**Kick-off: vertical axis spray painting robot**

We are to build a robot that strokes four automatic powder guns up and down beside a coating booth, guns included. The buyer is a small firm that builds coating lines to order. Each line differs, so its fitters must reset gun spacing, distance and angle on site with hand tools. Plan for 60 machines a year.

**Work**
- Programmed stroke at least 1,300 mm, with the gun axis starting no higher than 950 mm above the floor
- Speed 0 to 500 mm/s, reversing through two shifts
- Payload 30 kg beyond the guns, centred on the gun carrier, up to 100 mm ahead of the lifting unit
- Gun tips at least 800 mm ahead of the lifting unit

**Moving it for cleaning**
- One person draws the machine back at least 650 mm with no more than 200 N
- Once set, it holds against a 500 N push

**Size**
- Height 2,500 mm, within 10 mm
- Floor space 900 x 1,800 mm, including that movement; guns and hoses may overhang it
- Mass 190 kg complete

**Connections**
- 230 V single phase, 1,100 W
- Booth cabinet: 24 V, up and down commands, 0 to 10 V speed, all through a size 16B connector with 32 poles and earth
- Each gun: powder hose 11 to 12 mm inside at up to 1 bar, 4 mm air tube, 24 V cable, charging up to 100 kV
- Floor anchors M10

**Surroundings**
- Powder dust everywhere; electrical parts IP54 or better
- All conductive parts earthed
- Opening a service door stops the lift

Our shop is a sheet-metal and machine shop. It has no stamping press, and two fitters assemble each machine.

The designer's answer:

### What the guns ask of the lift

I allow 24 kg for the carriage with its guns. The payload makes that 54 kg. The payload sits 350 mm ahead of the belt that lifts it, so it tips the carriage with 300 N x 0.35 m = 105 N m. Guns and frame add about 75 N m. Reversals at 2 m/s² raise the load by a fifth.

A person leaning on the column with 200 N at 2.4 m puts 480 N m on a short wheelbase. The machine must therefore be held down as well as carried.

### Choosing the layout

| Choice | Taken | Rejected, and why |
|---|---|---|
| Lift | Toothed belt loop | Screw: a 20 mm lead needs 1,500 rpm for 500 mm/s, over a 2 m span in powder |
| Gravity load | Counterweight on the rear belt run | Motor alone: holds 54 x 9.81 = 530 N all day, against about 310 N |
| Structure | Welded inner mast with screwed covers | Load-bearing folded column: a full-height door and a 30 mm slot leave an open section |
| Guiding | Plastic rollers on drawn tube | Ball rails: two long machined seats, and balls exposed to powder |
| Withdrawal | Wheels in a floor track | Castors: gun distance is lost at each cleaning, and nothing stops tipping |

### Lifting 54 kg without working the motor hard

The counterweight is about 22.5 kg, of which five ballast plates give 16 kg. The belt then carries (54 − 22.5) x 9.81 = 309 N. Reversing adds (54 + 22.5) x 2 = 153 N, for 462 N before friction.

A 0.75 kW motor gives 5.1 N m. Through a 20:1 worm gearbox at 0.74 efficiency, on a 70 mm pitch radius, that is about 1,070 N. In a reversal the motor's own rotor, 2.9 kg and 40 mm in radius, takes 0.5 x 2.9 x 0.04² x 2 x 20 / 0.07 = 1.3 N m of this, which leaves about 800 N at the belt. At 70 rpm the 44-tooth pulley moves 440 mm a turn, or 513 mm/s. The 8 N m motor brake holds 8 x 20 / 0.07 = 2,290 N before losses.

Limit switches sit 50 mm before the rubber buffers. A brake closing in 40 ms lets the carriage run 20 mm first. I estimate 35 mm in all, still to be tested.

### Keeping the guns steady

Eight 56 mm acetal rollers run on the front and rear faces of two 38.1 x 50.8 mm tubes. They are 260 mm apart in height, so each loaded roller takes 180 / 0.26 / 2 = 346 N, or about 420 N when reversing. Four bought rollers bear on the inner faces. All sit on eccentrics with 1 mm of throw, because drawn tube is not a precise rail.

With the carriage at the top, the two guide tubes alone would lean 180,000 x 1,829² / (2 x 210,000 x 239,000) = 6 mm. Ribs at two heights tie them to the counterweight's rails, 309 mm behind.

Two 4.8 mm blades, back to back, pass through the slot between brushes. They carry a plate with a 38.1 mm crossbar. Slit clamps slide and turn on the bar, solid stems slide in the clamps, and each gun swivels on its stem.

### Rolling back, then staying put

Four 120 mm wheels run in channels whose walls steer them. About 195 kg rolls, payload included, so 195 x 9.81 x 0.03 = 57 N moves it. Two hooks reach under the lips of a middle channel with 1 mm of gap.

The lock pinches the same lips between a pad and a threaded shoe, so it lifts nothing. At 5 N m on the knob, M12 pulls 5 / (0.2 x 0.012) = 2,080 N. Two faces at a friction of 0.15 hold 625 N.

### Guns at 100 kV

The voltage is made inside each gun by a bought cascade. Its high-voltage end is 154 mm ahead of the earthed holder. The output runs in the wall of the head, outside the powder. Powder meets an 8 mm bore that widens to 14 mm round the electrode's holder.

### Materials and making at 60 a year

| Pieces | Material | Process and what it asks |
|---|---|---|
| Track, chassis, mast | Mild steel S235 | Laser, fold, saw, weld; sockets in the foot plate set the rail gauge |
| Covers, panels | Aluminium 5052-H32, 1.2 and 1.5 mm | Laser and fold, the hood also TIG-welded; straight bends only |
| Door | Steel DC01, 1.5 mm | Laser and fold; steel for its magnetic catch |
| Hose arm | Aluminium 5052-H32 | Folded on a 26 mm radius |
| Carriage halves | Aluminium 6061-T6 | Laser-cut flat, roller seats reamed |
| Gun-bar clamps | Aluminium 6061-T6 | Milled or bored, then slit |
| Axles, drive shaft, spindle | Steel C45 | Turned |
| Lock rod, stand-offs, eccentrics | 11SMnPb30 | Turned |
| Wheels | PA6 | Turned |
| Rollers, powder tube, electrode holder, nozzle | Acetal | Turned |
| Gun shells, barrel | ABS | Injection moulded: 240 of each a year; the shells have inner ribs with draft |
| Gun head | ABS | Turned and drilled |

Bought parts include the gearmotor, belt, pulleys, sealed bearings, inverter, encoder, switches, cascades and connector.

### Cables, hoses and earth

The mains, 24 V and signal lines from the booth enter the base through the connector on the sloping rear wall. An interface board in a sealed box stands behind the front panel. Powder hoses are tied to a fixed arm on the column.

Plastic rollers insulate the carriage, so a carbon brush earths it to a rail. Fibre brushes do this for the counterweight and a strap for the door. The mast's coating would insulate these brushes, so the strips of rail they run on are masked from it and left bare. Oil would spoil the powder coating, so rust is kept off with abrasive fleece: when the machine is set up, and whenever the resistance to earth exceeds 1 megohm. The crossbar and clamps are bare aluminium, so the earth core of each gun cable also bonds the gun frame.

### Assembly and service

1. Weld and coat the track, chassis, hood and mast.
2. Fit wheels, electrics and drive to the chassis and set it on the track. Fit the lock and hooks, then lower the hood.
3. Bolt on the mast. Lower in the carriage and counterweight, fit the head, and thread the belt.
4. Fit the covers, then the gun frame and guns.

For belt work, the carriage is set down on a bolt pushed through one guide rail into the other. Slackening the tension screws by about 34 mm lowers the counterweight 68 mm onto its own buffers. The left side of the base comes off so that the gearmotor can be drawn from its shaft with the mast standing.

### Check against the brief

| Target | Verdict |
|---|---|
| Stroke 1,300 mm from 950 mm or lower | Met: 1,489 mm between switches, from 825 mm |
| 500 mm/s | Met: 513 mm/s |
| Two shifts | To be tested: roller and belt life |
| Payload 30 kg | Drive met: 462 N plus friction against 800 N in a reversal; mast sway to be tested |
| Tips 800 mm ahead | Met: 942 mm |
| Guns reset with hand tools | Met: clamps, stems and swivels |
| Draw back 650 mm, 200 N | Travel met: 768 mm; force about 57 N, to be tested |
| Hold 500 N | About 625 N, to be tested on coated lips |
| Height 2,500 ± 10 mm | Met: 2,502 mm over the cap screws, with up to 7 mm of levelling shims under the track |
| Floor 900 x 1,800 mm | Met on the floor: 780 x 1,601 mm; guns and hose arm overhang it |
| Mass 190 kg | Not shown, as the estimate is without the carriage's catch: covers and panels of steel, about 46 kg, would make it 217 kg, or 27 kg too much. In aluminium it is 217 − 46 x (1 − 2.7 / 7.85) = 187 kg. That leaves 3 kg for the carriage's catch called for below and for any error in the estimate. All parts are to be weighed, and any excess must come off the chassis plates before release. |
| 230 V, 1,100 W | Met: 462 N x 0.513 m/s / 0.74 + 1.3 N m x 147 rad/s = 510 W at the motor shaft, or 510 / (0.72 x 0.95) = 746 W from the mains at usual motor and inverter efficiencies, before friction |
| Cabinet, hose, air and anchor connections | Met: 16B connector with 32 poles and earth; 12.6 mm barbs for the 11 to 12 mm hose, 4 mm air tube and M8 socket for 24 V on each gun; 11 mm holes for the M10 anchors |
| 1 bar, 100 kV | To be tested: leakage and insulation |
| IP54 | Met in base and mast, lowest IP55; gun sockets to be confirmed |
| Earthing | To be tested at every moving part. Open for the track, which nylon wheels insulate from the chassis: it needs an earth stud and wire, which aren't in the model yet |
| Door stops lift | Switch provided; stopping distance to be tested |
| 60 a year | No stamping tools, but three moulds for gun shells and barrel; assembly time for two fitters to be tested |

I accept some weak spots. The column has room for only five ballast plates, so the motor carries the rest of a full payload. The brake acts through the belt, and nothing catches the carriage if the belt breaks. This one cannot stay, and safety with a broken belt is missed: before release the carriage must get its own catch on the guide tubes. Still to be worked out are what trips it, how hard it may grip their 1.9 mm walls, and how it fits the column within 3 kg. Its grip must then pass a drop test with 54 kg plus the catch. The base is open below, so its electrical parts rely on their own seals. Fully drawn back, the gun tips still stand 205 mm beyond the track's front end, so the track must be set back from the booth.

The model does not yet include the carriage's catch, or the track's earth stud and wire.

design.py (build123d, millimetres) builds the pieces and their assembly, and ends with product, the parts list, where each made piece names the folder of its shop programs. Its other words: bodies: what moves as one, the first standing still; joins: how the copies of a body hold; joints: a tree, each at 0 in the pose drawn; stops: copies that meet at the end of a range; couples: gears, screws, belts and cables; cables: drawn only; order: each copy with the way it comes from, and how far; show: about six seconds of the product at work; bends: pressed aside as the other moves; carries: the load of its use; yearly: how many are made in a year; spec: the ratings, loads, sizes and flows of such a product; drives: what moves each axis; tools: tool points with their payload. Part 1 of 5:

FILE: design.py
"""Vertical reciprocator for four automatic powder guns, on a hand-pushed floor track.

The guns point to -y, the door is on +x, and y = 0 is the front of the base.
"""

import functools
import math

from build123d import *


# Sheet and plate, in stock thicknesses
PANEL_T, SKIN_T, HOOD_T, TRACK_T, MEDIUM_T, PLATE_T, HEAVY_T, CAP_T, ARM_T, BALLAST_T = 1.21, 1.52, 1.52, 2.66, 4.76, 6.35, 7.94, 9.53, 12.7, 15.88
CLEAR = {3: 3.4, 4: 4.5, 5: 5.5, 6: 6.6, 8: 9, 10: 11, 12: 13}  # clearance holes
WASHERS = {10: (10.5, 2), 12: (13, 2.5)}  # bore, thickness
CLINCH = {5: (6.4, 8.7, 2)}  # self-clinching nuts: hole, body, height
RIVET_NUTS = {5: (7, 10, 1, 12, 5.5), 6: (9, 13, 1.5, 14, 6.5)}  # hole, head, its height, length under the head, thread
WELD_NUTS = {8: (10.5, 14, 6.5), 12: (14.8, 19, 10)}  # DIN 929: hole, across flats, height
BORE_CIRCLIPS = {32: (1.2, 33.7, 1.3, 3.2, 6.6), 47: (1.75, 49.5, 1.85, 4.4, 7.3), 52: (2, 55, 2.15, 4.7, 7.6)}  # DIN 472: thickness, groove, its width, ring width, gap

# Track
TRACK_FRONT, TRACK_REAR = -350, 1180
TIE_L, TIE_W, TIE_H = 780, 100, 28
ANCHOR_X, ANCHOR_SLEEVE_D = 245, 28.575
RAIL_X, RAIL_W, RAIL_H = 304, 58, 40
LOCK_RAIL_W, LOCK_RAIL_LIP = 74, 16
FRONT_STOP_H = 49
TIE_YS = (TRACK_FRONT + TIE_W / 2, (TRACK_FRONT + TRACK_REAR) / 2, TRACK_REAR - TIE_W / 2)
RAIL_FLOOR, RAIL_TOP = TIE_H + TRACK_T, TIE_H + RAIL_H

# Base
BASE_W, BASE_L, BASE_BOTTOM, BASE_TOP = 670, 825, 79, 382
SHOULDER, SLOPE, HOOD_R = 35, 105, 4.5
FRONT_PANEL, FRONT_PANEL_Z = (592, 257), 220
SIDE_PANEL, SIDE_PANEL_Y, SIDE_PANEL_Z = (666, 207), 416, 208
REAR_PANEL, REAR_PANEL_Z = (592, 166), 175
PANEL_EDGE, PANEL_LAP, PANEL_R = 11, 23, 6
CHAIN_HOLES = [(390, 327), (415, 327)]
CONNECTOR_X, CONNECTOR_DOWN = 195, 60
CONNECTOR_HOLES = [(u, v) for u in (-51.5, 51.5) for v in (-16, 16)]  # heavy-duty connector, size 16B
HOOD_INNER_X, DECK_Z = BASE_W / 2 - HOOD_T, BASE_TOP - HOOD_T
COVER_SEAM_X, COVER_SEAM, COVER_EARS = -112, 1, [(-124, y) for y in (70, 280, 490)]
COVER_ANGLE, COVER_ANGLE_Z, COVER_ANGLE_HOLES = (22, 170), 178, [(13, s * 65) for s in (-1, 1)]

# Wheels and chassis
WHEEL_D, WHEEL_W, WHEEL_YS = 120, 50, (100, 738)
AXLE_Z = RAIL_FLOOR + WHEEL_D / 2
MEMBER_X, MEMBER_YS, MEMBER_H = 275, (77, 761), 56  # outer face, ends and height of the side members
BEAM, BEAM_WALL, BEAM_YS = 50.8, 3, (140, 480, 685)
BEAM_L, BEAM_TOP = 2 * (MEMBER_X - PLATE_T), BASE_BOTTOM + BEAM
CHEEK_X, CHEEK_FLANGE_X, CHEEK_YS, CHEEK_R = 50, 108, (20, 510), 9
HOOK_SCREW_X, HOOK_GAP, HOOK_TOE = 14, 1, 14
LOCK_Y, LOCK_ROD_D, KNOB_Z = BEAM_YS[2], 19.05, 392
LOCK_JAW_L, LOCK_SHOE_W = 52.8, 62
LOCK_ROD_ZS = (RAIL_FLOOR + 5, RAIL_TOP + PLATE_T, DECK_Z - 3, KNOB_Z + 20)  # its tip, two shoulders and top
LOCK_THREAD_L, LOCK_SHOE_Z = 32, RAIL_TOP - TRACK_T - ARM_T
PAD_CLIP, PAD_GROOVE_W, PAD_GROOVE_Z = (9, 18.5, 1.1), 1.3, RAIL_TOP - 1.5  # DIN 6799: groove, outside, thickness
BEARINGS = {"6201": (12, 18.4, 32, 10), "6204": (20, 28.6, 47, 14), "6205": (25, 33.6, 52, 15)}  # bore, inner ring, outside, width
AXLE_COLLAR, AXLE_L, AXLE_STUB = RAIL_X - BEARINGS["6204"][3] - MEMBER_X, HOOD_INNER_X - MEMBER_X, 23
AXLE_HOLE, BUSH_SEAT, BUSH_BORE = 12.2, 25, 19.5
AXLE_GROOVE = AXLE_COLLAR + 2 * BEARINGS["6204"][3]
WHEEL_SHOULDER, WHEEL_GROOVE = (WHEEL_W / 2 + s * BEARINGS["6204"][3] for s in (-1, 1))

# Belt drive: AT10 belt on two pulleys of 44 teeth
BELT_PITCH, BELT_W, BELT_BACK, BELT_LAND, BELT_TOOTH = 10, 25, 1.1, 0.9, (7.3, 5, 2.5)  # tooth: root, tip, height
PULLEY_TEETH, PULLEY_FLANGE_D, PULLEY_W, CLAMPING_SET_W = 44, 144, 30, 22
PULLEY_R = PULLEY_TEETH * BELT_PITCH / (2 * math.pi)
DRIVE_Y, DRIVE_Z, HEAD_PULLEY_Z = 325, 205, 2350
BELT_FRONT, BELT_REAR = DRIVE_Y - PULLEY_R, DRIVE_Y + PULLEY_R
GEAR_RATIO, WORM_OFFSET, GEARBOX_MIDDLE, MOTOR_FACE, MOTOR_L, MOTOR_D = 20, 63, 98, 95, 300, 156  # worm gearbox 063 with FC flange, IEC 80 motor
GEARBOX_SPIGOT, GEARBOX_BOLT_CIRCLE, GEARBOX_FLANGE, GEARBOX_FLANGE_T, GEARBOX_HUB = 130, 165, 200, 10, 112
GEARBOX_BOLTS = [(GEARBOX_BOLT_CIRCLE / 2 * math.cos(math.radians(a)), GEARBOX_BOLT_CIRCLE / 2 * math.sin(math.radians(a))) for a in range(45, 360, 90)]
SHAFT_D, SHAFT_XS, SHAFT_STUB = 25, (-210, 90), (10, 14)
HUB_XS = [-CHEEK_X - GEARBOX_MIDDLE + s * GEARBOX_HUB / 2 for s in (-1, 1)]  # the gearbox's hollow shaft
KEY, KEY_DEPTH, KEY_X = (50, 8, 7), 4, -146  # DIN 6885
UNIT_BOLTS, UNIT_FLANGE, UNIT_GRUB_Z, UNIT_RIM = 99, 14, 31, 33.7  # flange bearing UCFL205
COUPLING_X, ENCODER_X, ENCODER_BOLT_CIRCLE = 91, 139, 48  # encoder with a 58 clamping flange
ENCODER_BOLTS = [(ENCODER_BOLT_CIRCLE / 2 * math.cos(math.radians(a)), ENCODER_BOLT_CIRCLE / 2 * math.sin(math.radians(a))) for a in (30, 150, 270)]
ENCODER_BRACKET_W, ENCODER_BRACKET_WEB, ENCODER_BRACKET_SCREWS = 66, 48, [(-18, 72), (18, 72)]
SPINDLE_L, TENSION_X, HANGER_X, HANGER_W = 112, 45, 26, 70
CLAMP_PLATE, CLAMP_DROP = (50, 160, 15), 20  # the carriage holds its plate low, to stay clear of the head pulley
CLAMP_SCREWS = [(u, v) for u in (-17, 17) for v in (-55, 55)]
GUARD_W, GUARD_Y, GUARD_ZS, GUARD_FLANGE, GUARD_R = 86.8, 97, (-77, 174), 22, 2  # about the drive shaft
CHUTE_W, CHUTE_R, CHUTE_TOP = 65, 74, 8
GUARD_SCREW_Y, GUARD_SCREW_ZS = 84, (30, 115)
GUARD_SCREWS = [(s * GUARD_SCREW_Y, z) for s in (-1, 1) for z in GUARD_SCREW_ZS]

# Column
COLUMN_W, COLUMN_FRONT, COLUMN_REAR, COLUMN_CHAMFER, SLOT_W, SKIN_R, SHELL_R = 220, 5, 515, 25, 30, 2.5, 4.5
JAMB_Y, SHELL_FRONT, DOOR_GAP, DOOR_DEPTH, REBATE_X, REBATE_END = 54, 342, 2.5, 10, 96, 85
HINGE_ZS, HINGE_LEAF, HINGE_HOLES = (453, 1438, 2423), 6, 15
HANDLE_Y, HANDLE_Z, HANDLE_SPAN, HANDLE_H = 88, 1441, 120, 54
RAIL_SCREW_ZS = (452, 1108, 1764, 2420)
RIB_ZS, RIB_TAB_H, RIB_FOLD, RIB_R = (1128, 1832), 68, 16, 9  # upper faces
GROUP_YS, GROUP_DROPS = (364, 394), (26, 56)  # the groups of four screws, below a rib's upper face
LOW_SCREW_YS, LUG_W, LUG_H, LUG_HOLE = (362, 490), 26, 32, 18
SKIN_SCREW_YS, SKIN_SCREW_DROP = (72, 325), 41
HATCH, HATCH_Z = (200, 290), 1125
WALL_X = COLUMN_W / 2 - SKIN_T
HINGE_X, HINGE_Y = COLUMN_W / 2 + HINGE_LEAF, SHELL_FRONT - DOOR_GAP / 2
DOOR_YS = (JAMB_Y + DOOR_GAP, SHELL_FRONT - DOOR_GAP)

# Mast
GUIDE, GUIDE_WALL, GUIDE_X, GUIDE_Y, GUIDE_L = (38.1, 50.8), 1.9, 58.5, 155, 2060
WEIGHT_RAIL, WEIGHT_RAIL_WALL, WEIGHT_RAIL_Y = 25.4, 2.7, 464
WEIGHT_RAIL_X = WALL_X - RIVET_NUTS[6][2] - WEIGHT_RAIL / 2
FOOT_TOP = BASE_TOP + HEAVY_T
HEAD_Z = FOOT_TOP + GUIDE_L + CAP_T  # underside of the head plate
POST_H, POSTS = 30, [(x, y) for x in (-75, 75) for y in (55, 200, 345, 490)]
COLUMN_TOP = HEAD_Z + HEAVY_T + POST_H
COLUMN_H = COLUMN_TOP - BASE_TOP
FOOT_SCREWS = [(x, y) for x in (-66, 66) for y in (45, 290, 495)]
BELT_WINDOW, CABLE_WAY, CABLE_WAY_D, RIB_CABLE_X = (60, 200), (82, 235), 14, 93
PLATE_GAP, SOCKET_PLAY = 1, 0.3  # from foot and head plate to the covers; round the rails in the foot plate
RIB_INNER_X, RIB_TIE_YS = 80, (295, 340)
PARKING_Y, PARKING_DROP, PARKING_STOW = -16, 12, (50, 318)  # the bolt's hole beside the guide rail's middle and under the carriage; where it is kept
BUFFER, WEIGHT_BUFFER, WEIGHT_BUFFERS = (50, 50, 10, 28), (40, 20, 8, 23), [(-66, 401), (66, 401)]  # diameter, height, stud, its length
BUFFER_H, OVERRUN = BUFFER[1], 50
SWITCH_Y, SWITCH_GAP, SWITCH_BRACKET_X, SWITCH_H, SWITCH_SCREWS = 262, 2, 50, BUFFER_H + OVERRUN, [(70, -8), (70, 8)]
CATCH_Y, CATCH_SPAN, DOOR_SWITCH_Y, DOOR_SWITCH_SPAN, CATCH_SCREW_X = 140, 48, 195, 35, 99
STRAP_YS, STRAP_RISE = (265, 315), 400  # earth strap from the upper rib to the door
BRISTLE_T, BRISTLE_XS, BRISTLE_PARTING = 1.5, (0.1, 25), 12  # strip brushes behind the slot
BRUSH_BACK, BRUSH_CHANNEL, BRUSH_FLANGE, STUD_X, STUDS, STUD_SLOT = (4, 3), (7, 5), (20, 2), 42, 6, (14, 5.5)
GASKET = (4, 9)
STUD_ZS = [COLUMN_H * (k + 0.5) / STUDS for k in range(STUDS)]

# Hose arm
ARM_H, ARM_TOP, ARM_BEND_Y, ARM_KNEE, ARM_TIP_X = 50, 1812, 546, (243, 690), 515
ARM_SLOTS, ARM_SLOT_PITCH, ARM_SLOT, ARM_SLOT_LEAN = 4, 41, (26, 14), 20
ARM_R, ARM_PAD_YS, ARM_PAD_ZS = 26, (349, 480), (-62, 6)
ARM_RAIL_ZS = (RAIL_SCREW_ZS[2], RIB_ZS[1] - GROUP_DROPS[0])

# Carriage
CARRIAGE_Z, OUTER_PLATE, OUTER_PLATE_Y = 1685, (150, 290), -54
COUNTERSINK = 18  # ISO 10642 M8
OUTER_SCREWS = [(x, z) for x in (-39, 39) for z in (-117, 117)]
CARRIAGE_H, CARRIAGE_YS, CARRIAGE_GAP = 380, (32, 275), 50.8
BLADE_H, BLADE_FLANGE, BLADE_BOLTS = 270, 58, [(50, -100), (50, 100), (105, 0)]
BLOCK, BLOCK_BOLTS = (CARRIAGE_GAP, 130, 25.4), 40
ROLLER_D, ROLLER_X, ROLLER_Z = 56, 34, 130
ROLLER_W, ROLLER_SEAT = 33.5, 29.5
SIDE_ROLLER, SIDE_ROLLER_HUB, SIDE_ROLLER_ZS = (60, 18), (18, 22), (52, 128)  # diameter and width; left and right one
SIDE_WASHER_T = WASHERS[12][1]  # a hardened washer, 300 HV, seats each hub over the eccentric's hole
SIDE_BRACKET_W, SIDE_BRACKET_R, BRUSH_Z = 50, 9, 90
ECCENTRIC_AF, ECCENTRIC_D, ECCENTRIC_HEAD, ECCENTRIC_THROW = 22.225, 18, 5, 1
HALF_X = CARRIAGE_GAP / 2 + PLATE_T  # outer face of a carriage half
SIDE_ROLLER_X = GUIDE_X - GUIDE[0] / 2 - SIDE_ROLLER[0] / 2
BRUSH_REACH = GUIDE_X - GUIDE[0] / 2 - HALF_X
ROLLER_YS = (GUIDE_Y - GUIDE[1] / 2 - ROLLER_D / 2, GUIDE_Y + GUIDE[1] / 2 + ROLLER_D / 2)
BEARING_PAIR = 2 * BEARINGS["6201"][3]
STANDOFF_L = ROLLER_X + ROLLER_SEAT - BEARING_PAIR - HALF_X
SLEEVE_L = CARRIAGE_GAP / 2 - MEDIUM_T
BLADE_Y = OUTER_PLATE_Y + HEAVY_T
BELT_BLOCK_Y, STRIKER_Z = BELT_FRONT - BELT_BACK - BLOCK[2] / 2, (CARRIAGE_H - BLOCK[2]) / 2
BLOCK_BOLT_PLACES = [(BELT_BLOCK_Y, s * BLOCK_BOLTS - CLAMP_DROP) for s in (-1, 1)] + [(GUIDE_Y + s * BLOCK_BOLTS, t * STRIKER_Z) for t in (-1, 1) for s in (-1, 1)]

# Counterweight
WEIGHT_Z, WEIGHT_PLATE, WEIGHT_ROLLER_Z = 1125, (144, 340), 140
BALLAST, BALLAST_PLATES, BALLAST_BOLT_X = (144, 180), 5, 50
BRUSH_TAB_T, BRUSH_TAB_W, BRUSH_TAB_GAP = 1, 24, 1  # the gap lies between the tab's leg and the plates
SPLICE_Z = -60  # where the belt's ends meet: low, so that the splice bar stays clear of the head pulley
SPLICE_L, SPLICE_SCREWS = 2 * CLAMP_PLATE[1], [(u, v + s * CLAMP_PLATE[1] / 2) for s in (-1, 1) for u, v in CLAMP_SCREWS]
ROLLER_FLANGE_D, ROLLER_FLANGE, ROLLER_PLAY = 74, 5, 0.5
WEIGHT_Y = BELT_REAR + BELT_BACK
BALLAST_BACK = WEIGHT_Y + CAP_T + BALLAST_PLATES * BALLAST_T
WEIGHT_ROLLER_X = WEIGHT_RAIL_X - WEIGHT_RAIL / 2 - ROLLER_D / 2
WEIGHT_ROLLER_W = WEIGHT_RAIL + 2 * (ROLLER_PLAY + ROLLER_FLANGE)
WEIGHT_STANDOFF_L = WEIGHT_RAIL_Y - BEARING_PAIR / 2 - WEIGHT_Y - CAP_T

# Gun frame
BAR_D, BAR_WALL, BAR_L, BAR_Y = 38.1, 2.3, 700, -95
BAR_CLAMP_X, BAR_CLAMP_W, BAR_CLAMP_FOOT, BAR_CLAMP_BODY, BAR_CLAMP_SCREW_Z, BAR_PINCH = 39, 30, (110, 12), (56, 38), 42, 27
GUNS, GUN_PITCH = 4, 210
CROSS, CROSS_R, CROSS_ZS, STEM_RISE = 50.8, 10, (-29, 104), 86
CROSS_PINCH_Z, SLIT_ROOT_Z, STEM_SET_SCREW = -23, 24, (8, 12)
SLIT, SLIT_SAW_D, SLIT_SAW_OFFSET = 2, 125, 14
BAR_SLIT = 3  # the bar clamp's jaws stay apart on the smallest tube
COUNTERBORES, BORE_PLAY, STEM_PLAY = {6: (10.5, 7), 8: (14, 9)}, 0.3, 0.15  # the crossbar is drawn tube, up to 0.13 over size
STEM_D, STEM_YS, STEM_FLAT, STEM_SCREW = 25.4, (-420, -24), (30, 7), 14
HOLDER_W, HOLDER_R = 26, 10
GUN_XS = [GUN_PITCH * (k - (GUNS - 1) / 2) for k in range(GUNS)]
STEM_Z = CARRIAGE_Z + STEM_RISE

# Gun: z runs from the rear face to the nozzle, y is up. Rows: z, width, underside, top
GUN_Y, GUN_Z = -445, 1830
GUN_ROWS = [(0, 38, -23, 26), (20, 43, -26, 32), (55, 46, -26, 39), (105, 47, -22, 47), (150, 46.5, -19.5, 51),
            (195, 44, -18.5, 44.5), (235, 41, -18, 37), (280, 38, -17, 29.5), (315, 35.5, -16.5, 23.5), (335, 34, -16, 20)]
SEAM = [(60, 160), (12.5, 160), (9.5, 222), (-41, 272)]  # y and z of the step between housing and barrel
BOSS_W, BOSS_Y, BOSS_ZS, BOSS_SCREW_ZS = 26, -36, (24, 68), (34, 58)
GUN_WALL, GUN_RIB, GUN_RIB_ZS, GUN_DRAFT, SEAM_DRAFT = 3, 1.8, (51, 100, 145, 205), 0.6, 3
TONGUE_H, TONGUE_ZS, NUT_PLATE, BARREL_PLAY = 2, (106, 139), (19, 38), 0.2
POWDER_TUBE, POWDER_NOSE, POWDER_THREAD_L = (12, 8), (10.8, 6), 20
CASCADE_D, CASCADE_Y, CASCADE_ZS, SOCKET_Y, SOCKET_D = 20, 23, (52, 222), 16, 10
OUTPUT_Y, OUTPUT_DS = 10.5, (8, 6, 3)  # the cascade's output stem in the barrel, in the head and at its contact
AIR_TUBE, AIR_INLET_Y, AIR_Y, AIR_BEND_ZS, AIR_TAIL = (4, 2.5), -14, -10, (12, 46), 14
PEG, PEG_X = (4, 5), 10.5
GUN_HEAD_L, GUN_THREAD, GUN_THREAD_L, GUN_CORE_D, GUN_DUCT_L = 55, 33, 25, 31, 30
GUN_HEAD_TAP, SPIGOT_TAP, SPIGOT_Z = (12, 14, 17), (12, 11, 14), -0.5  # thread, its depth, depth of the tube's seat
PLUG_D, PLUG_DEPTH, NOZZLE_BORE, DIFFUSER_L = 26, 10, 14, 13
FINE, NUT_PITCH = 1, 1.5  # pitches of the powder tube and the nozzle nut
SPIDER_T, SPIDER_BOSS, SPIDER_CONE, SPIDER_WEB, SPIDER_GROOVE = 15, (18, 5), 11, 3, (23.6, 6, 8)  # groove: root, from, to
CONTACT_RING, CONTACT_PIN, WEB_HOLE, SPIDER_SEAL = (24, 4), (1.5, 12), 1.48, (23.5, 1.5)
ELECTRODE_D, ELECTRODE_BODY_D, ELECTRODE_START, SPIDER_TAP = 5, 7, 6.5, (5, 10, 13)
NUT_D, NUT_L, NOZZLE_D, NOZZLE_L, NOZZLE_FLANGE, DEFLECTOR_D, DEFLECTOR_L = 39, 76, 28, 72, 10, 26, 18
NOSE_Z = GUN_ROWS[-1][0]
NUT_PLATE_Y = BOSS_Y + GUN_WALL + 0.08  # on the floor of the boss, which has draft
POWDER_TUBE_ZS = (SPIGOT_Z - SPIGOT_TAP[2], NOSE_Z + GUN_HEAD_TAP[2])
PLUG_FLOOR = GUN_HEAD_L - PLUG_DEPTH
GUN_DUCTS = [(OUTPUT_Y, OUTPUT_DS[1] + 0.1, OUTPUT_DS[2] + 0.2), (AIR_Y, AIR_TUBE[0] + 0.1, AIR_TUBE[1])]  # through the head: y, size behind, size in front
CONTACT_Z = SPIDER_BOSS[1] - CONTACT_RING[1] / 2
PORT_R, PORT_W = (NOZZLE_BORE + ELECTRODE_BODY_D) / 4, (NOZZLE_BORE - ELECTRODE_BODY_D) / 2
PORT_ANGLE = math.degrees(math.acos((SPIDER_WEB + PORT_W) / 2 / PORT_R))
SPIDER_Z = NOSE_Z + PLUG_FLOOR
NOZZLE_Z = SPIDER_Z + SPIDER_T
NUT_Z = NOSE_Z + 1
DEFLECTOR_Z = NOZZLE_Z + NOZZLE_L + 3
ELECTRODE_L = DEFLECTOR_Z + DEFLECTOR_L - SPIDER_Z

# Electrics
INVERTER_X, INVERTER_FEET, INVERTER_GLANDS, INVERTER_GLAND_Z = 192, 65, (-45, -15, 15, 45), 60
RESISTOR_X, EARTH_X, CLIP_X, CLIP_D, CLIP_SCREW = -232, 35, 74, 20, 17.5
ELECTRICS_XS = (INVERTER_X - INVERTER_FEET, INVERTER_X + INVERTER_FEET, RESISTOR_X, CLIP_X + CLIP_SCREW)
ELECTRICS_Z = BEAM_TOP + RIVET_NUTS[5][2]
ELECTRICS_Y, ELECTRICS_SPAN = (BEAM_YS[1] + BEAM_YS[2]) / 2, BEAM_YS[2] - BEAM_YS[1]
BOX, BOX_WALL, BOX_FOOT_T, BOX_X, BOX_Y, BOX_Z = (160, 100, 50), 3, 4, 175, 121, 258
BOX_STAND = (180, 30, 198)
BOX_SCREWS = [(u, v) for u in (-73, 73) for v in (-58, 58)]
BOX_GLANDS, BOX_END_GLANDS, BOX_GLAND_H = (-54, -27, 0, 27, 54), (-26, 0, 26), 18
INLET_BOX, INLET_FLANGE_T, INLET_GLANDS, INLET_GLAND_Z = (94, 43, 45), 8, (-28, 0, 28), -30
LID_SCREWS = [(u, v) for u in (-73, 73) for v in (-43, 43)]
BOARD, BOARD_R, BOARD_T, BOARD_Z = (132, 70), 3, 1.6, 11
BOARD_SCREWS = [(u, v) for u in (-45, 45) for v in (-13, 30)]

# Travel between the stops
LIFT_RANGE = [FOOT_TOP + BUFFER_H + CARRIAGE_H / 2 - CARRIAGE_Z, HEAD_Z - BUFFER_H - CARRIAGE_H / 2 - CARRIAGE_Z]
PARKING_Z = HEAD_Z - SWITCH_H - CARRIAGE_H - PARKING_DROP
LOCK_NUT_H, LOCK_PITCH = 6, 1.75
SHOE_RANGE = [RAIL_FLOOR - LOCK_SHOE_Z, 0]
LOCK_RANGE = [0, -360 * SHOE_RANGE[0] / LOCK_PITCH]
WHEEL_REACH = [math.sqrt((WHEEL_D / 2) ** 2 - (AXLE_Z - TIE_H - h) ** 2) for h in (FRONT_STOP_H, RAIL_H)]
TRAVEL_RANGE = [TRACK_FRONT + MEDIUM_T + WHEEL_REACH[0] - WHEEL_YS[0], TRACK_REAR - MEDIUM_T - WHEEL_REACH[1] - WHEEL_YS[1]]

# Turned pieces, as (diameter, z) along the outside and along the bore unless on a gun
WHEEL_OUT = [(WHEEL_D - 6, 0), (WHEEL_D, 3), (WHEEL_D, WHEEL_W - 3), (WHEEL_D - 6, WHEEL_W)]
WHEEL_IN = [(40, 0), (40, WHEEL_SHOULDER), (46.91, WHEEL_SHOULDER), (46.91, WHEEL_W - 1), (48.91, WHEEL_W)]  # 6204, pressed
AXLE_OUT = [(10, -AXLE_STUB), (12, 1 - AXLE_STUB), (12, 0), (26, 0), (26, AXLE_COLLAR), (20, AXLE_COLLAR), (20, AXLE_L - 0.8), (18.4, AXLE_L)]
AXLE_TAP = (10, 18, 24)  # thread, its depth, drilled depth
BUSH_OUT = [(BUSH_SEAT - 2.2, -BEAM), (BUSH_SEAT - 0.2, 1 - BEAM), (BUSH_SEAT - 0.2, 0), (30, 0), (30, 9), (28, 10)]
LOCK_ROD_OUT = [(10, LOCK_ROD_ZS[0]), (12, LOCK_ROD_ZS[0] + 1), (12, LOCK_ROD_ZS[1]), (LOCK_ROD_D - 1, LOCK_ROD_ZS[1]), (LOCK_ROD_D, LOCK_ROD_ZS[1] + 0.5),
                (LOCK_ROD_D, LOCK_ROD_ZS[2] - 0.5), (LOCK_ROD_D - 1, LOCK_ROD_ZS[2]), (12, LOCK_ROD_ZS[2]), (12, LOCK_ROD_ZS[3] - 1), (10, LOCK_ROD_ZS[3])]
SHAFT_OUT = [(SHAFT_D - 2, SHAFT_XS[0]), (SHAFT_D, SHAFT_XS[0] + 1), (SHAFT_D, SHAFT_XS[1] - 1), (SHAFT_D - 2, SHAFT_XS[1]), (SHAFT_STUB[0], SHAFT_XS[1]),
             (SHAFT_STUB[0], SHAFT_XS[1] + SHAFT_STUB[1] - 0.5), (SHAFT_STUB[0] - 1, SHAFT_XS[1] + SHAFT_STUB[1])]
SPINDLE_OUT = [(SHAFT_D - 2, -SPINDLE_L / 2), (SHAFT_D, 1 - SPINDLE_L / 2), (SHAFT_D, SPINDLE_L / 2 - 1), (SHAFT_D - 2, SPINDLE_L / 2)]
CIRCLIP_T, CIRCLIP_SLOT, CIRCLIP_GROOVES = 1.2, 1.3, {20: 19, 25: 23.9}  # DIN 471
SHAFT_GROOVES = (HUB_XS[0] - CIRCLIP_SLOT, HUB_XS[1], -CLAMPING_SET_W / 2 - CIRCLIP_SLOT)  # the last one's circlip sets the pulley on the belt's line
SPINDLE_GROOVES = (-BEARINGS["6205"][3] - CIRCLIP_SLOT, BEARINGS["6205"][3])
SLEEVE_OUT = [(21, 0), (22, 0.5), (22, SLEEVE_L - 0.5), (21, SLEEVE_L)]
ROLLER_BORE = 31.91  # 6201, pressed
ROLLER_OUT = [(ROLLER_D - 2, 0), (ROLLER_D, 1), (ROLLER_D, ROLLER_W - 1), (ROLLER_D - 2, ROLLER_W)]
ROLLER_IN = [(ROLLER_BORE + 2, 0), (ROLLER_BORE, 1), (ROLLER_BORE, ROLLER_SEAT), (27, ROLLER_SEAT), (27, ROLLER_W)]
WEIGHT_ROLLER_SEAT = (WEIGHT_ROLLER_W + BEARING_PAIR) / 2
ROLLER_GROOVE, WEIGHT_ROLLER_GROOVE = (seat - BEARING_PAIR - BORE_CIRCLIPS[32][2] for seat in (ROLLER_SEAT, WEIGHT_ROLLER_SEAT))
WEIGHT_ROLLER_OUT = [(ROLLER_FLANGE_D - 1, 0), (ROLLER_FLANGE_D, 0.5), (ROLLER_FLANGE_D, WEIGHT_ROLLER_W - 0.5), (ROLLER_FLANGE_D - 1, WEIGHT_ROLLER_W)]
WEIGHT_ROLLER_IN = [(ROLLER_BORE + 2, 0), (ROLLER_BORE, 1), (ROLLER_BORE, WEIGHT_ROLLER_SEAT), (27, WEIGHT_ROLLER_SEAT), (27, WEIGHT_ROLLER_W)]
STANDOFF_OUT, WEIGHT_STANDOFF_OUT = ([(24, 0), (25, 0.5), (25, l - 5), (18, l - 1.5), (18, l)] for l in (STANDOFF_L, WEIGHT_STANDOFF_L))
ROLLER_BOLT_BORE = 12.2
ECCENTRIC_OUT = [(ECCENTRIC_D - 0.08, 0), (ECCENTRIC_D - 0.08, 5.5), (ECCENTRIC_D - 1.08, 6)]
SPIGOT_BARBS = [(10, -36), (12.6, -31), (12.6, -30.5), (11, -29.5), (12.6, -25), (12.6, -24.5), (11, -23.5), (11, -18)]  # for powder hose of 11 to 12 inside
SPIGOT_OUT = [*SPIGOT_BARBS, (14, -18), (16, -17), (16, 0)]
POWDER_END = [(POWDER_NOSE[0], 0), (POWDER_NOSE[0], POWDER_NOSE[1] - 0.6), (POWDER_TUBE[0], POWDER_NOSE[1])]
POWDER_TUBE_OUT = [(d, POWDER_TUBE_ZS[0] + z) for d, z in POWDER_END] + [(d, POWDER_TUBE_ZS[1] - z) for d, z in POWDER_END[::-1]]
GUN_HEAD_OUT = [(GUN_THREAD - 2, 0), (GUN_THREAD, 1), (GUN_THREAD, GUN_THREAD_L - 1), (GUN_CORE_D, GUN_THREAD_L), (GUN_CORE_D, GUN_HEAD_L)]
GUN_HEAD_IN = [(POWDER_TUBE[1], 0), (POWDER_TUBE[1], PLUG_FLOOR - DIFFUSER_L), (NOZZLE_BORE, PLUG_FLOOR), (PLUG_D, PLUG_FLOOR), (PLUG_D, GUN_HEAD_L - 1.2), (PLUG_D + 1, GUN_HEAD_L)]
NUT_LIP = NOZZLE_Z + NOZZLE_FLANGE - NUT_Z
NUT_OUT = [(NUT_D - 1, 0), (NUT_D, 0.5), (NUT_D, NUT_L - 14), (NUT_D - 3, NUT_L - 1), (NUT_D - 5, NUT_L)]
NUT_IN = [(GUN_THREAD - NUT_PITCH, 0), (GUN_THREAD - NUT_PITCH, NUT_LIP), (NOZZLE_D + 0.2, NUT_LIP), (NOZZLE_D + 0.2, NUT_L)]
NUT_THREAD_L = GUN_THREAD_L + 3
NOZZLE_OUT = [(GUN_CORE_D, 0), (GUN_CORE_D, NOZZLE_FLANGE), (NOZZLE_D, NOZZLE_FLANGE), (NOZZLE_D, NOZZLE_L - 6), (NOZZLE_D - 6, NOZZLE_L)]
SPIDER_OUT = [(1, -SPIDER_CONE), (ELECTRODE_BODY_D, 0), (SPIDER_BOSS[0] - 0.7, 0), (SPIDER_BOSS[0] - 0.1, 0.3), (SPIDER_BOSS[0] - 0.1, SPIDER_BOSS[1]),
              (PLUG_D - 0.15, SPIDER_BOSS[1]), (PLUG_D - 0.15, PLUG_DEPTH + 1), (GUN_CORE_D, PLUG_DEPTH + 1), (GUN_CORE_D, SPIDER_T)]
CONTACT_RING_OUT = [(CONTACT_RING[0] - 0.6, 0), (CONTACT_RING[0], 0.3), (CONTACT_RING[0], CONTACT_RING[1] - 0.3), (CONTACT_RING[0] - 0.6, CONTACT_RING[1])]
DEFLECTOR_OUT = [(8, 0), (12, 5), (DEFLECTOR_D, 12), (DEFLECTOR_D, DEFLECTOR_L - 2), (DEFLECTOR_D - 4, DEFLECTOR_L)]

FRONT, SIDE = Plane.XZ, Plane.YZ  # FRONT faces the guns, SIDE faces the door
CUT = Mode.SUBTRACT
UP, DOWN, RIGHT, LEFT, BACK, FORWARD = (0, 0, 1), (0, 0, -1), (1, 0, 0), (-1, 0, 0), (0, 1, 0), (0, -1, 0)


# ---------------------------------------------------------------- features


def aim(x, y, z, way):
    """A place whose z points the given way."""
    return Plane((x, y, z), x_dir=BACK if abs(way[0]) == 1 else RIGHT, z_dir=way).location


def outline(*corners, r=0):
    """A sketch through the corners, which are rounded by r."""
    with BuildSketch() as sketch:
        Polygon(*corners, align=None)
        if r:
            fillet(sketch.vertices(), r)
    return sketch.sketch


def folded(points, t, r=None):
    """The section of a folded sheet: the points run along one face, the metal lies to their left, r is the inside radius."""
    near = [Vector(p) for p in points]
    ways = [(b - a).normalized() for a, b in zip(near, near[1:])]
    lefts = [Vector(-way.Y, way.X) for way in ways]
    far = [p + (m + n) * (t / (1 + m.dot(n))) for p, m, n in zip(near, lefts[:1] + lefts, lefts + lefts[-1:])]
    with BuildSketch() as section:
        Polygon(*near, *far[::-1], align=None)
        for p, q, a, b in zip(near[1:], far[1:], ways, ways[1:]):
            inner, outer = (q, p) if a.cross(b).Z > 0 else (p, q)
            fillet(section.vertices().sort_by_distance(inner)[0], r or t)
            fillet(section.vertices().sort_by_distance(outer)[0], (r or t) + t)
    return section.sketch


def pad(plane, sketch, start, end, mode=Mode.ADD):
    """Extrudes a sketch between two heights over its plane."""
    extrude(plane.offset(start) * sketch, amount=end - start, dir=plane.z_dir, mode=mode)


def window(plane, centre, size, r, start=-1000, end=1000):
    """Cuts a rectangle with round corners."""
    with BuildSketch() as sketch:
        with Locations(centre):
            RectangleRounded(*size, r)
    pad(plane, sketch.sketch, start, end, CUT)


def holes(plane, points, d, depth=None):
    with Locations(*[plane.location * Pos(u, v) for u, v in points]):
        Hole(d / 2, depth)


def block(xs, ys, zs, mode=Mode.ADD):
    with Locations(tuple(sum(span) / 2 for span in (xs, ys, zs))):
        Box(*[abs(b - a) for a, b in (xs, ys, zs)], mode=mode)


def rod(d, start, end, at=Location(), mode=Mode.ADD):
    with Locations(at * Pos(0, 0, (start + end) / 2)):
        Cylinder(d / 2, abs(end - start), mode=mode)


def hexagon(af, start, end, mode=Mode.ADD):
    with BuildSketch() as sketch:
        RegularPolygon(af / 2, 6, major_radius=False)
    pad(Plane.XY, sketch.sketch, start, end, mode)


def turn(outside, inside=0):
    """Revolves a profile of (diameter, z) about z; inside is a profile too, or a plain bore."""
    if not isinstance(inside, list):
        inside = [(inside, outside[0][1]), (inside, outside[-1][1])]
    revolve(FRONT * outline(*[(d / 2, z) for d, z in outside + inside[::-1]]), Axis.Z)


def blind_thread(face, way, size, pitch):
    """A tapped hole along z, with the drill's point under it."""
    d, threaded, drilled = size
    core = (d - pitch) / 2
    profile = [(0, 0), (d / 2, 0), (d / 2, threaded), (core, threaded), (core, drilled), (0, drilled + core * math.tan(math.radians(31)))]
    revolve(FRONT * outline(*[(r, face + way * z) for r, z in profile]), Axis.Z, mode=CUT)


def blind_hole(place, d, depth):
    """A drilled hole along the place's z, with the drill's point."""
    rod(d, 0, depth, place, CUT)
    with Locations(place * Pos(0, 0, depth)):
        Cone(d / 2, 0, d / 2 * math.tan(math.radians(31)), align=(Align.CENTER, Align.CENTER, Align.MIN), mode=CUT)


def circlip_groove(d, z):
    rod(d + 2, z, z + CIRCLIP_SLOT, mode=CUT)
    rod(CIRCLIP_GROOVES[d], z, z + CIRCLIP_SLOT)


def bore_groove(bore, z):
    _, d, width, _, _ = BORE_CIRCLIPS[bore]
    rod(d, z, z + width, mode=CUT)


def tube_section(w, h, wall):
    with BuildSketch() as section:
        RectangleRounded(w, h, 1.5 * wall)
        RectangleRounded(w - 2 * wall, h - 2 * wall, 0.5 * wall, mode=CUT)
    return section.sketch


# ---------------------------------------------------------------- track


def make_cross_tie():
    w = TIE_W / 2
    with BuildPart() as tie:
        pad(SIDE, folded([(w, 0), (w, TIE_H), (-w, TIE_H), (-w, 0)], TRACK_T), -TIE_L / 2, TIE_L / 2)
        holes(Plane.XY, [(-ANCHOR_X, 0), (ANCHOR_X, 0)], CLEAR[10])
    return tie.part


def make_anchor_sleeve():
    """Welded under a tie, it takes the pull of a floor anchor M10 down to the levelling shims"""
    with BuildPart() as sleeve:
        rod(ANCHOR_SLEEVE_D, 0, TIE_H - TRACK_T)
        Hole(CLEAR[10] / 2)
    return sleeve.part


def make_floor_rail():
    w = RAIL_W / 2
    with BuildPart() as rail:
        pad(FRONT, folded([(-w, RAIL_H), (-w, 0), (w, 0), (w, RAIL_H)], TRACK_T), MEDIUM_T - TRACK_REAR, -TRACK_FRONT - MEDIUM_T)
    return rail.part


def make_lock_rail():
    w, lip = LOCK_RAIL_W / 2, LOCK_RAIL_W / 2 - LOCK_RAIL_LIP
    with BuildPart() as rail:
        pad(FRONT, folded([(-lip, RAIL_H), (-w, RAIL_H), (-w, 0), (w, 0), (w, RAIL_H), (lip, RAIL_H)], TRACK_T), -TRACK_REAR, -TRACK_FRONT)
    return rail.part


def rail_stop(height):
    with BuildPart() as stop:
        block((-RAIL_W / 2, RAIL_W / 2), (0, MEDIUM_T), (0, height))
        fillet(stop.edges().filter_by(Axis.Y).group_by(Axis.Z)[-1], 2)
    return stop.part


def make_front_stop():
    return rail_stop(FRONT_STOP_H)


def make_rear_stop():
    return rail_stop(RAIL_H)


# ---------------------------------------------------------------- chassis


def make_cross_beam():
    top = Plane.XY.offset(BEAM / 2)
    with BuildPart() as beam:
        pad(SIDE, tube_section(BEAM, BEAM, BEAM_WALL), -BEAM_L / 2, BEAM_L / 2)
        holes(Plane.XY, [(0, 0)], BUSH_SEAT)  # seat of the lock bush; in the other two beams it is a vent
        holes(FRONT.offset(-BEAM / 2), [(-HOOK_SCREW_X, 0), (HOOK_SCREW_X, 0)], RIVET_NUTS[6][0], 2 * BEAM_WALL)
        holes(top, [(x, 0) for x in ELECTRICS_XS], RIVET_NUTS[5][0], 2 * BEAM_WALL)
    return beam.part


def make_side_member():
    with BuildPart() as member:
        with BuildSketch(SIDE):
            with Locations((sum(MEMBER_YS) / 2, BEAM_TOP - MEMBER_H / 2)):
                RectangleRounded(MEMBER_YS[1] - MEMBER_YS[0], MEMBER_H, 6)
        extrude(amount=PLATE_T)
        holes(SIDE, [(y, AXLE_Z) for y in WHEEL_YS], AXLE_HOLE)
    return member.part


def cheek(side):
    """A chassis cheek: it stands on two beams, and its flange carries the column."""
    path = [(CHEEK_X - PLATE_T, BEAM_TOP), (CHEEK_X - PLATE_T, DECK_Z), (CHEEK_FLANGE_X, DECK_Z)]
    with BuildPart() as plate:
        pad(FRONT, folded([(side * x, z) for x, z in path][::-side], PLATE_T, CHEEK_R), -CHEEK_YS[1], -CHEEK_YS[0])
        block((side * (CHEEK_X - PLATE_T), side * CHEEK_X), (BEAM_YS[0] + BEAM, BEAM_YS[1] - BEAM), (BEAM_TOP - 15, BEAM_TOP))
        holes(Plane.XY.offset(DECK_Z), [(x, y) for x, y in FOOT_SCREWS + WEIGHT_BUFFERS if x * side > 0], WELD_NUTS[8][0], PLATE_T + 1)
        window(SIDE, (135, 245), (160, 170), 20)
        window(SIDE, (455, 245), (60, 170), 15)
    return plate.part


def make_gearbox_cheek():
    with BuildPart() as plate:
        add(cheek(-1))
        holes(SIDE, [(DRIVE_Y, DRIVE_Z)], GEARBOX_SPIGOT + 0.4)
        holes(SIDE, [(DRIVE_Y + u, DRIVE_Z + v) for u, v in GEARBOX_BOLTS], CLEAR[10])
        for x, y in COVER_EARS:
            block((x - 10, -CHEEK_FLANGE_X), (y - 15, y + 15), (DECK_Z - PLATE_T, DECK_Z))
        holes(Plane.XY.offset(DECK_Z), COVER_EARS, 5, PLATE_T + 1)
    return plate.part


def make_bearing_cheek():
    with BuildPart() as plate:
        add(cheek(1))
        holes(SIDE, [(DRIVE_Y, DRIVE_Z)], 2 * SHAFT_D)  # a key reaches the clamping set through it
        holes(SIDE, [(DRIVE_Y + s * UNIT_BOLTS / 2, DRIVE_Z) for s in (-1, 1)], WELD_NUTS[12][0])
        holes(SIDE, [(DRIVE_Y + u, DRIVE_Z + v) for u, v in GUARD_SCREWS], CLEAR[5])
        holes(SIDE, [(DRIVE_Y + u, DRIVE_Z + v) for u, v in GEARBOX_BOLTS], 11)  # a key reaches the gearbox screws through these
        holes(SIDE, [(DRIVE_Y + u, DRIVE_Z + v) for u, v in ENCODER_BRACKET_SCREWS], 6)
        holes(Plane.XY.offset(DECK_Z), [CABLE_WAY], CABLE_WAY_D + 4, PLATE_T + 1)
    return plate.part


def make_box_stand():
    """Welded on the front beam, it holds the board's box right behind the front panel."""
    w, depth, height = BOX_STAND
    with BuildPart() as stand:
        pad(Plane.XY, folded([(-w / 2, depth), (-w / 2, 0), (w / 2, 0), (w / 2, depth)], TRACK_T), 0, height)
        window(FRONT, (0, 34), (140, 52), 8)  # for the cables
        window(FRONT, (0, BOX_Z - BEAM_TOP), (124, 100), 8)
        holes(FRONT, [(u, BOX_Z - BEAM_TOP + v) for u, v in BOX_SCREWS], 5)
    return stand.part


def make_hook():
    """Its toes run under the lips of the lock rail, so the machine cannot tip."""
    neck, toe = LOCK_RAIL_W / 2 - LOCK_RAIL_LIP - 4, LOCK_RAIL_W / 2 - 2 * TRACK_T - 1
    under = RAIL_TOP - TRACK_T - HOOK_GAP
    half = [(toe, under - HOOK_TOE), (toe, under), (neck, under), (neck, BASE_BOTTOM), (HOOK_SCREW_X + 11, BASE_BOTTOM + 10), (HOOK_SCREW_X + 11, BEAM_TOP - 10)]
    with BuildPart() as hook:
        pad(FRONT, outline(*half, *[(-x, z) for x, z in half[::-1]], r=2), 0, PLATE_T)
        holes(FRONT, [(s * HOOK_SCREW_X, BASE_BOTTOM + BEAM / 2) for s in (-1, 1)], CLEAR[6])
    return hook.part


def make_wheel():
    with BuildPart() as wheel:
        turn(WHEEL_OUT, WHEEL_IN)
        bore_groove(47, WHEEL_GROOVE)
    return wheel.part


def make_wheel_axle():
    with BuildPart() as axle:
        turn(AXLE_OUT)
        circlip_groove(20, AXLE_GROOVE)
        blind_thread(AXLE_L, -1, AXLE_TAP, 1.5)
    return axle.part


def make_lock_bush():
    with BuildPart() as bush:
        turn(BUSH_OUT, BUSH_BORE)
    return bush.part


def make_lock_rod():
    """It floats in its bush. Its shoulder bears on the pad and its thread draws up the shoe, so the lock pinches the rail's lips and lifts nothing."""
    with BuildPart() as lock_rod:
        turn(LOCK_ROD_OUT)
        rod(LOCK_ROD_D, PAD_GROOVE_Z, PAD_GROOVE_Z + PAD_GROOVE_W, mode=CUT)
        rod(PAD_CLIP[0], PAD_GROOVE_Z, PAD_GROOVE_Z + PAD_GROOVE_W)
    return lock_rod.part


def lock_jaw(width, t, bore):
    """The rear hook keeps it from turning."""
    with BuildPart() as jaw:
        with BuildSketch():
            RectangleRounded(width, LOCK_JAW_L, 4)
        extrude(amount=t)
        Hole(bore / 2)
    return jaw.part


def make_lock_pad():
    return lock_jaw(LOCK_RAIL_W, PLATE_T, CLEAR[12])


def make_lock_shoe():
    return lock_jaw(LOCK_SHOE_W, ARM_T, 12)


# ---------------------------------------------------------------- base covers

SLOPE_PLANE = Plane((0, BASE_L - SLOPE, BASE_TOP), x_dir=RIGHT, z_dir=(0, 1, 1))  # its y runs down the slope
CONNECTOR_AT = SLOPE_PLANE.location * Pos(CONNECTOR_X, CONNECTOR_DOWN)


def panel_screws(size, centre=(0, 0)):
    return [(centre[0] + u * (size[0] / 2 - PANEL_EDGE), centre[1] + v * (size[1] / 2 - PANEL_EDGE)) for v in (-1, 1) for u in (-1, 0, 1)]


def panel_opening(plane, size, centre):
    window(plane, centre, (size[0] - 2 * PANEL_LAP, size[1] - 2 * PANEL_LAP), 12)
    holes(plane, panel_screws(size, centre), CLINCH[5][0])


@functools.cache
def hood_shell():
    """Deck, shoulders and sides of the base."""
    w, knee = BASE_W / 2, BASE_TOP - SHOULDER
    top_end, knee_end = BASE_L - SLOPE, BASE_L - SLOPE + SHOULDER + 3
    bend = (HOOD_R + HOOD_T) * math.tan(math.radians(22.5))
    with BuildPart() as hood:
        pad(FRONT, folded([(w, BASE_BOTTOM), (w, knee), (w - SHOULDER, BASE_TOP), (SHOULDER - w, BASE_TOP), (-w, knee), (-w, BASE_BOTTOM)], HOOD_T, HOOD_R), -BASE_L, 0)
        # the rear slope, cut square to each face
        block((SHOULDER - w, w - SHOULDER), (top_end, BASE_L), (knee, BASE_TOP), CUT)
        pad(SIDE, outline((knee_end, BASE_TOP), (knee_end, knee - 3), (BASE_L, BASE_TOP - SLOPE), (BASE_L, BASE_TOP)), -w, w, CUT)
        across = SHOULDER * math.sqrt(2) - bend
        for s in (-1, 1):
            shoulder = Plane((s * (w - SHOULDER), 0, BASE_TOP), x_dir=(s, 0, -1), z_dir=(1, 0, s))
            pad(shoulder, outline((-5, top_end), (bend, top_end), (across, knee_end), (across, BASE_L), (-5, BASE_L)), -8, 8, CUT)
        panel_opening(SIDE, SIDE_PANEL, (SIDE_PANEL_Y, SIDE_PANEL_Z))
        holes(SIDE, [(y, AXLE_Z) for y in WHEEL_YS], CLEAR[10])
        holes(SIDE, CHAIN_HOLES, 5)
        window(Plane.XY, (0, DRIVE_Y), BELT_WINDOW, 8)
        holes(Plane.XY, FOOT_SCREWS + WEIGHT_BUFFERS, 11)
        holes(Plane.XY, [CABLE_WAY, (0, GUIDE_Y)], CABLE_WAY_D + 4)
        holes(Plane.XY, [(0, LOCK_Y)], 16)
    return hood.part


def make_hood():
    with BuildPart() as hood:
        add(hood_shell())
        split(bisect_by=SIDE.offset(COVER_SEAM_X), keep=Keep.TOP)
    return hood.part


def make_motor_cover():
    """The left side of the base comes off beside the column, and the gearmotor is drawn off its shaft"""
    with BuildPart() as cover:
        add(hood_shell())
        split(bisect_by=SIDE.offset(COVER_SEAM_X - COVER_SEAM), keep=Keep.BOTTOM)
        holes(Plane.XY, COVER_EARS, 7)
        holes(SIDE, [(y, COVER_ANGLE_Z + v) for u, v in COVER_ANGLE_HOLES for y in (HOOD_T + u, BASE_L - HOOD_T - u)], 7)
    return cover.part


def make_cover_angle():
    """Stitch-welded to the front or rear wall; the motor cover is screwed to it"""
    leg, length = COVER_ANGLE
    with BuildPart() as angle:
        pad(Plane.XY, folded([(0, leg), (0, 0), (leg, 0)], HOOD_T, SKIN_R), -length / 2, length / 2)
        holes(SIDE, COVER_ANGLE_HOLES, CLINCH[5][0])
    return angle.part


def make_front_wall():
    w, shoulder = HOOD_INNER_X, SHOULDER - HOOD_T * (2 - math.sqrt(2))
    with BuildPart() as wall:
        pad(FRONT, outline((-w, BASE_BOTTOM), (w, BASE_BOTTOM), (w, DECK_Z - shoulder), (w - shoulder, DECK_Z), (shoulder - w, DECK_Z), (-w, DECK_Z - shoulder)), -HOOD_T, 0)
        fillet([edge for edge in wall.edges().filter_by(Axis.Y) if edge.center().Z > BASE_BOTTOM + 1], HOOD_R)
        panel_opening(FRONT, FRONT_PANEL, (0, FRONT_PANEL_Z))
    return wall.part


def make_rear_wall():
    w, short = HOOD_INNER_X, 1.4
    with BuildPart() as wall:
        pad(SIDE, folded([(BASE_L, BASE_BOTTOM), (BASE_L, BASE_TOP - SLOPE), (BASE_L - SLOPE + short, BASE_TOP - short)], HOOD_T, HOOD_R), -w, w)
        for s in (-1, 1):  # clear of the shoulders
            pad(SLOPE_PLANE, outline((s * (w - SHOULDER - 1), 0), (s * w, 0), (s * w, (SHOULDER + 1) * math.sqrt(2))), -5, 5, CUT)
        panel_opening(FRONT.offset(-BASE_L), REAR_PANEL, (0, REAR_PANEL_Z))
        window(Plane(CONNECTOR_AT), (0, 0), (86, 35), 3, -5, 5)
        holes(Plane(CONNECTOR_AT), CONNECTOR_HOLES, CLEAR[4], 5)
    return wall.part


def panel(size):
    with BuildPart() as plate:
        with BuildSketch():
            RectangleRounded(*size, PANEL_R)
        extrude(amount=PANEL_T)
        holes(Plane.XY, panel_screws(size), 6)
    return plate.part


def make_front_panel():
    return panel(FRONT_PANEL)


def make_side_panel():
    return panel(SIDE_PANEL)

def make_rear_panel():
    with BuildPart() as plate:
        add(panel(REAR_PANEL))
        with BuildSketch():  # cooling air for the motor
            with GridLocations(16, 0, 24, 1):
                SlotOverall(90, 6, rotation=90)
        extrude(amount=PANEL_T, mode=CUT)
    return plate.part


# ---------------------------------------------------------------- drive


def make_drive_shaft():
    with BuildPart() as shaft:
        turn(SHAFT_OUT)
        for z in SHAFT_GROOVES:
            circlip_groove(SHAFT_D, z)
        with BuildSketch(SIDE.offset(SHAFT_D / 2 - KEY_DEPTH)):
            with Locations((0, KEY_X)):
                SlotOverall(*KEY[:2], rotation=90)
        extrude(amount=KEY_DEPTH, mode=CUT)
    return shaft.part


def make_pulley_guard():
    """Two of these close the room round the drive pulley. Their rolled chutes lead a belt's end, fed down from the door, under the pulley and up again."""
    w, (low, high), edge = GUARD_W / 2, GUARD_ZS, GUARD_FLANGE - GUARD_Y
    with BuildPart() as guard:
        pad(Plane.XY, folded([(-w, edge), (-w, -GUARD_Y), (w, -GUARD_Y), (w, edge)], PANEL_T, GUARD_R), CHUTE_TOP, high)
        pad(SIDE, folded([(-GUARD_Y, CHUTE_TOP), (-GUARD_Y, low), (-0.5, low)], PANEL_T, CHUTE_R), -CHUTE_W / 2, CHUTE_W / 2)
        holes(SIDE, [(-GUARD_SCREW_Y, z) for z in GUARD_SCREW_ZS], CLINCH[5][0])
    return guard.part


def make_encoder_bracket():
    web = ENCODER_BRACKET_WEB
    with BuildPart() as bracket:
        pad(FRONT, folded([(CHEEK_X, web + 38), (CHEEK_X, web), (ENCODER_X - TRACK_T, web), (ENCODER_X - TRACK_T, -33)], TRACK_T), -ENCODER_BRACKET_W / 2, ENCODER_BRACKET_W / 2)
        holes(SIDE, [(0, 0)], 36.3)
        holes(SIDE, ENCODER_BOLTS, CLEAR[4])
        holes(SIDE, ENCODER_BRACKET_SCREWS, 7)
    return bracket.part


def make_spindle():
    with BuildPart() as spindle:
        turn(SPINDLE_OUT)
        for z in SPINDLE_GROOVES:
            circlip_groove(SHAFT_D, z)
        holes(FRONT, [(0, -TENSION_X), (0, TENSION_X)], 10)
    return spindle.part


def make_hanger():
    """The spindle slides in its slot while the belt is tensioned."""
    drop = HEAD_Z - HEAD_PULLEY_Z
    with BuildPart() as hanger:
        block((0, PLATE_T), (-HANGER_W / 2, HANGER_W / 2), (-drop - 25, 0))
        with BuildSketch(SIDE):
            with Locations((0, -drop - 15)):
                SlotCenterToCenter(70, SHAFT_D + 0.4, rotation=90)
        extrude(amount=PLATE_T, mode=CUT)
        chamfer(hanger.edges().filter_by(Axis.X).group_by(Axis.Z)[0], 3)
    return hanger.part


def make_switch_bracket():
    with BuildPart() as bracket:
        pad(FRONT, folded([(SWITCH_BRACKET_X, SWITCH_H + 30), (SWITCH_BRACKET_X, 0), (SWITCH_BRACKET_X + 30, 0)], TRACK_T), -16, 16)
        with BuildSketch(SIDE):
            with Locations((0, SWITCH_H)):
                SlotOverall(44, 12.4, rotation=90)
        extrude(amount=COLUMN_W, mode=CUT)
        holes(Plane.XY, SWITCH_SCREWS, CLEAR[5])
    return bracket.part


# ---------------------------------------------------------------- mast

FOOT_LUGS = [(REBATE_X, SKIN_SCREW_YS[0])] + [(-WALL_X, y) for y in SKIN_SCREW_YS] + [(s * WALL_X, y) for s in (-1, 1) for y in LOW_SCREW_YS]
HEAD_LUGS = FOOT_LUGS[:3]
GUIDE_PLACES = [(s * GUIDE_X, GUIDE_Y) for s in (-1, 1)]
WEIGHT_RAIL_PLACES = [(s * WEIGHT_RAIL_X, WEIGHT_RAIL_Y) for s in (-1, 1)]


def end_plate():
    """Foot and head plate fill the column, and stay clear of brushes, door and covers."""
    front, rear, step = COLUMN_FRONT + COLUMN_CHAMFER + 1, COLUMN_REAR - 7, SHELL_FRONT + 5
    side, rebate = WALL_X - PLATE_GAP, REBATE_X - PLATE_GAP
    with BuildPart() as plate:
        pad(Plane.XY, outline((-side, front), (rebate, front), (rebate, step), (side, step), (side, rear), (-side, rear), r=3), 0, HEAVY_T)
        holes(Plane.XY, [(0, GUIDE_Y)], BUFFER[2])
    return plate.part
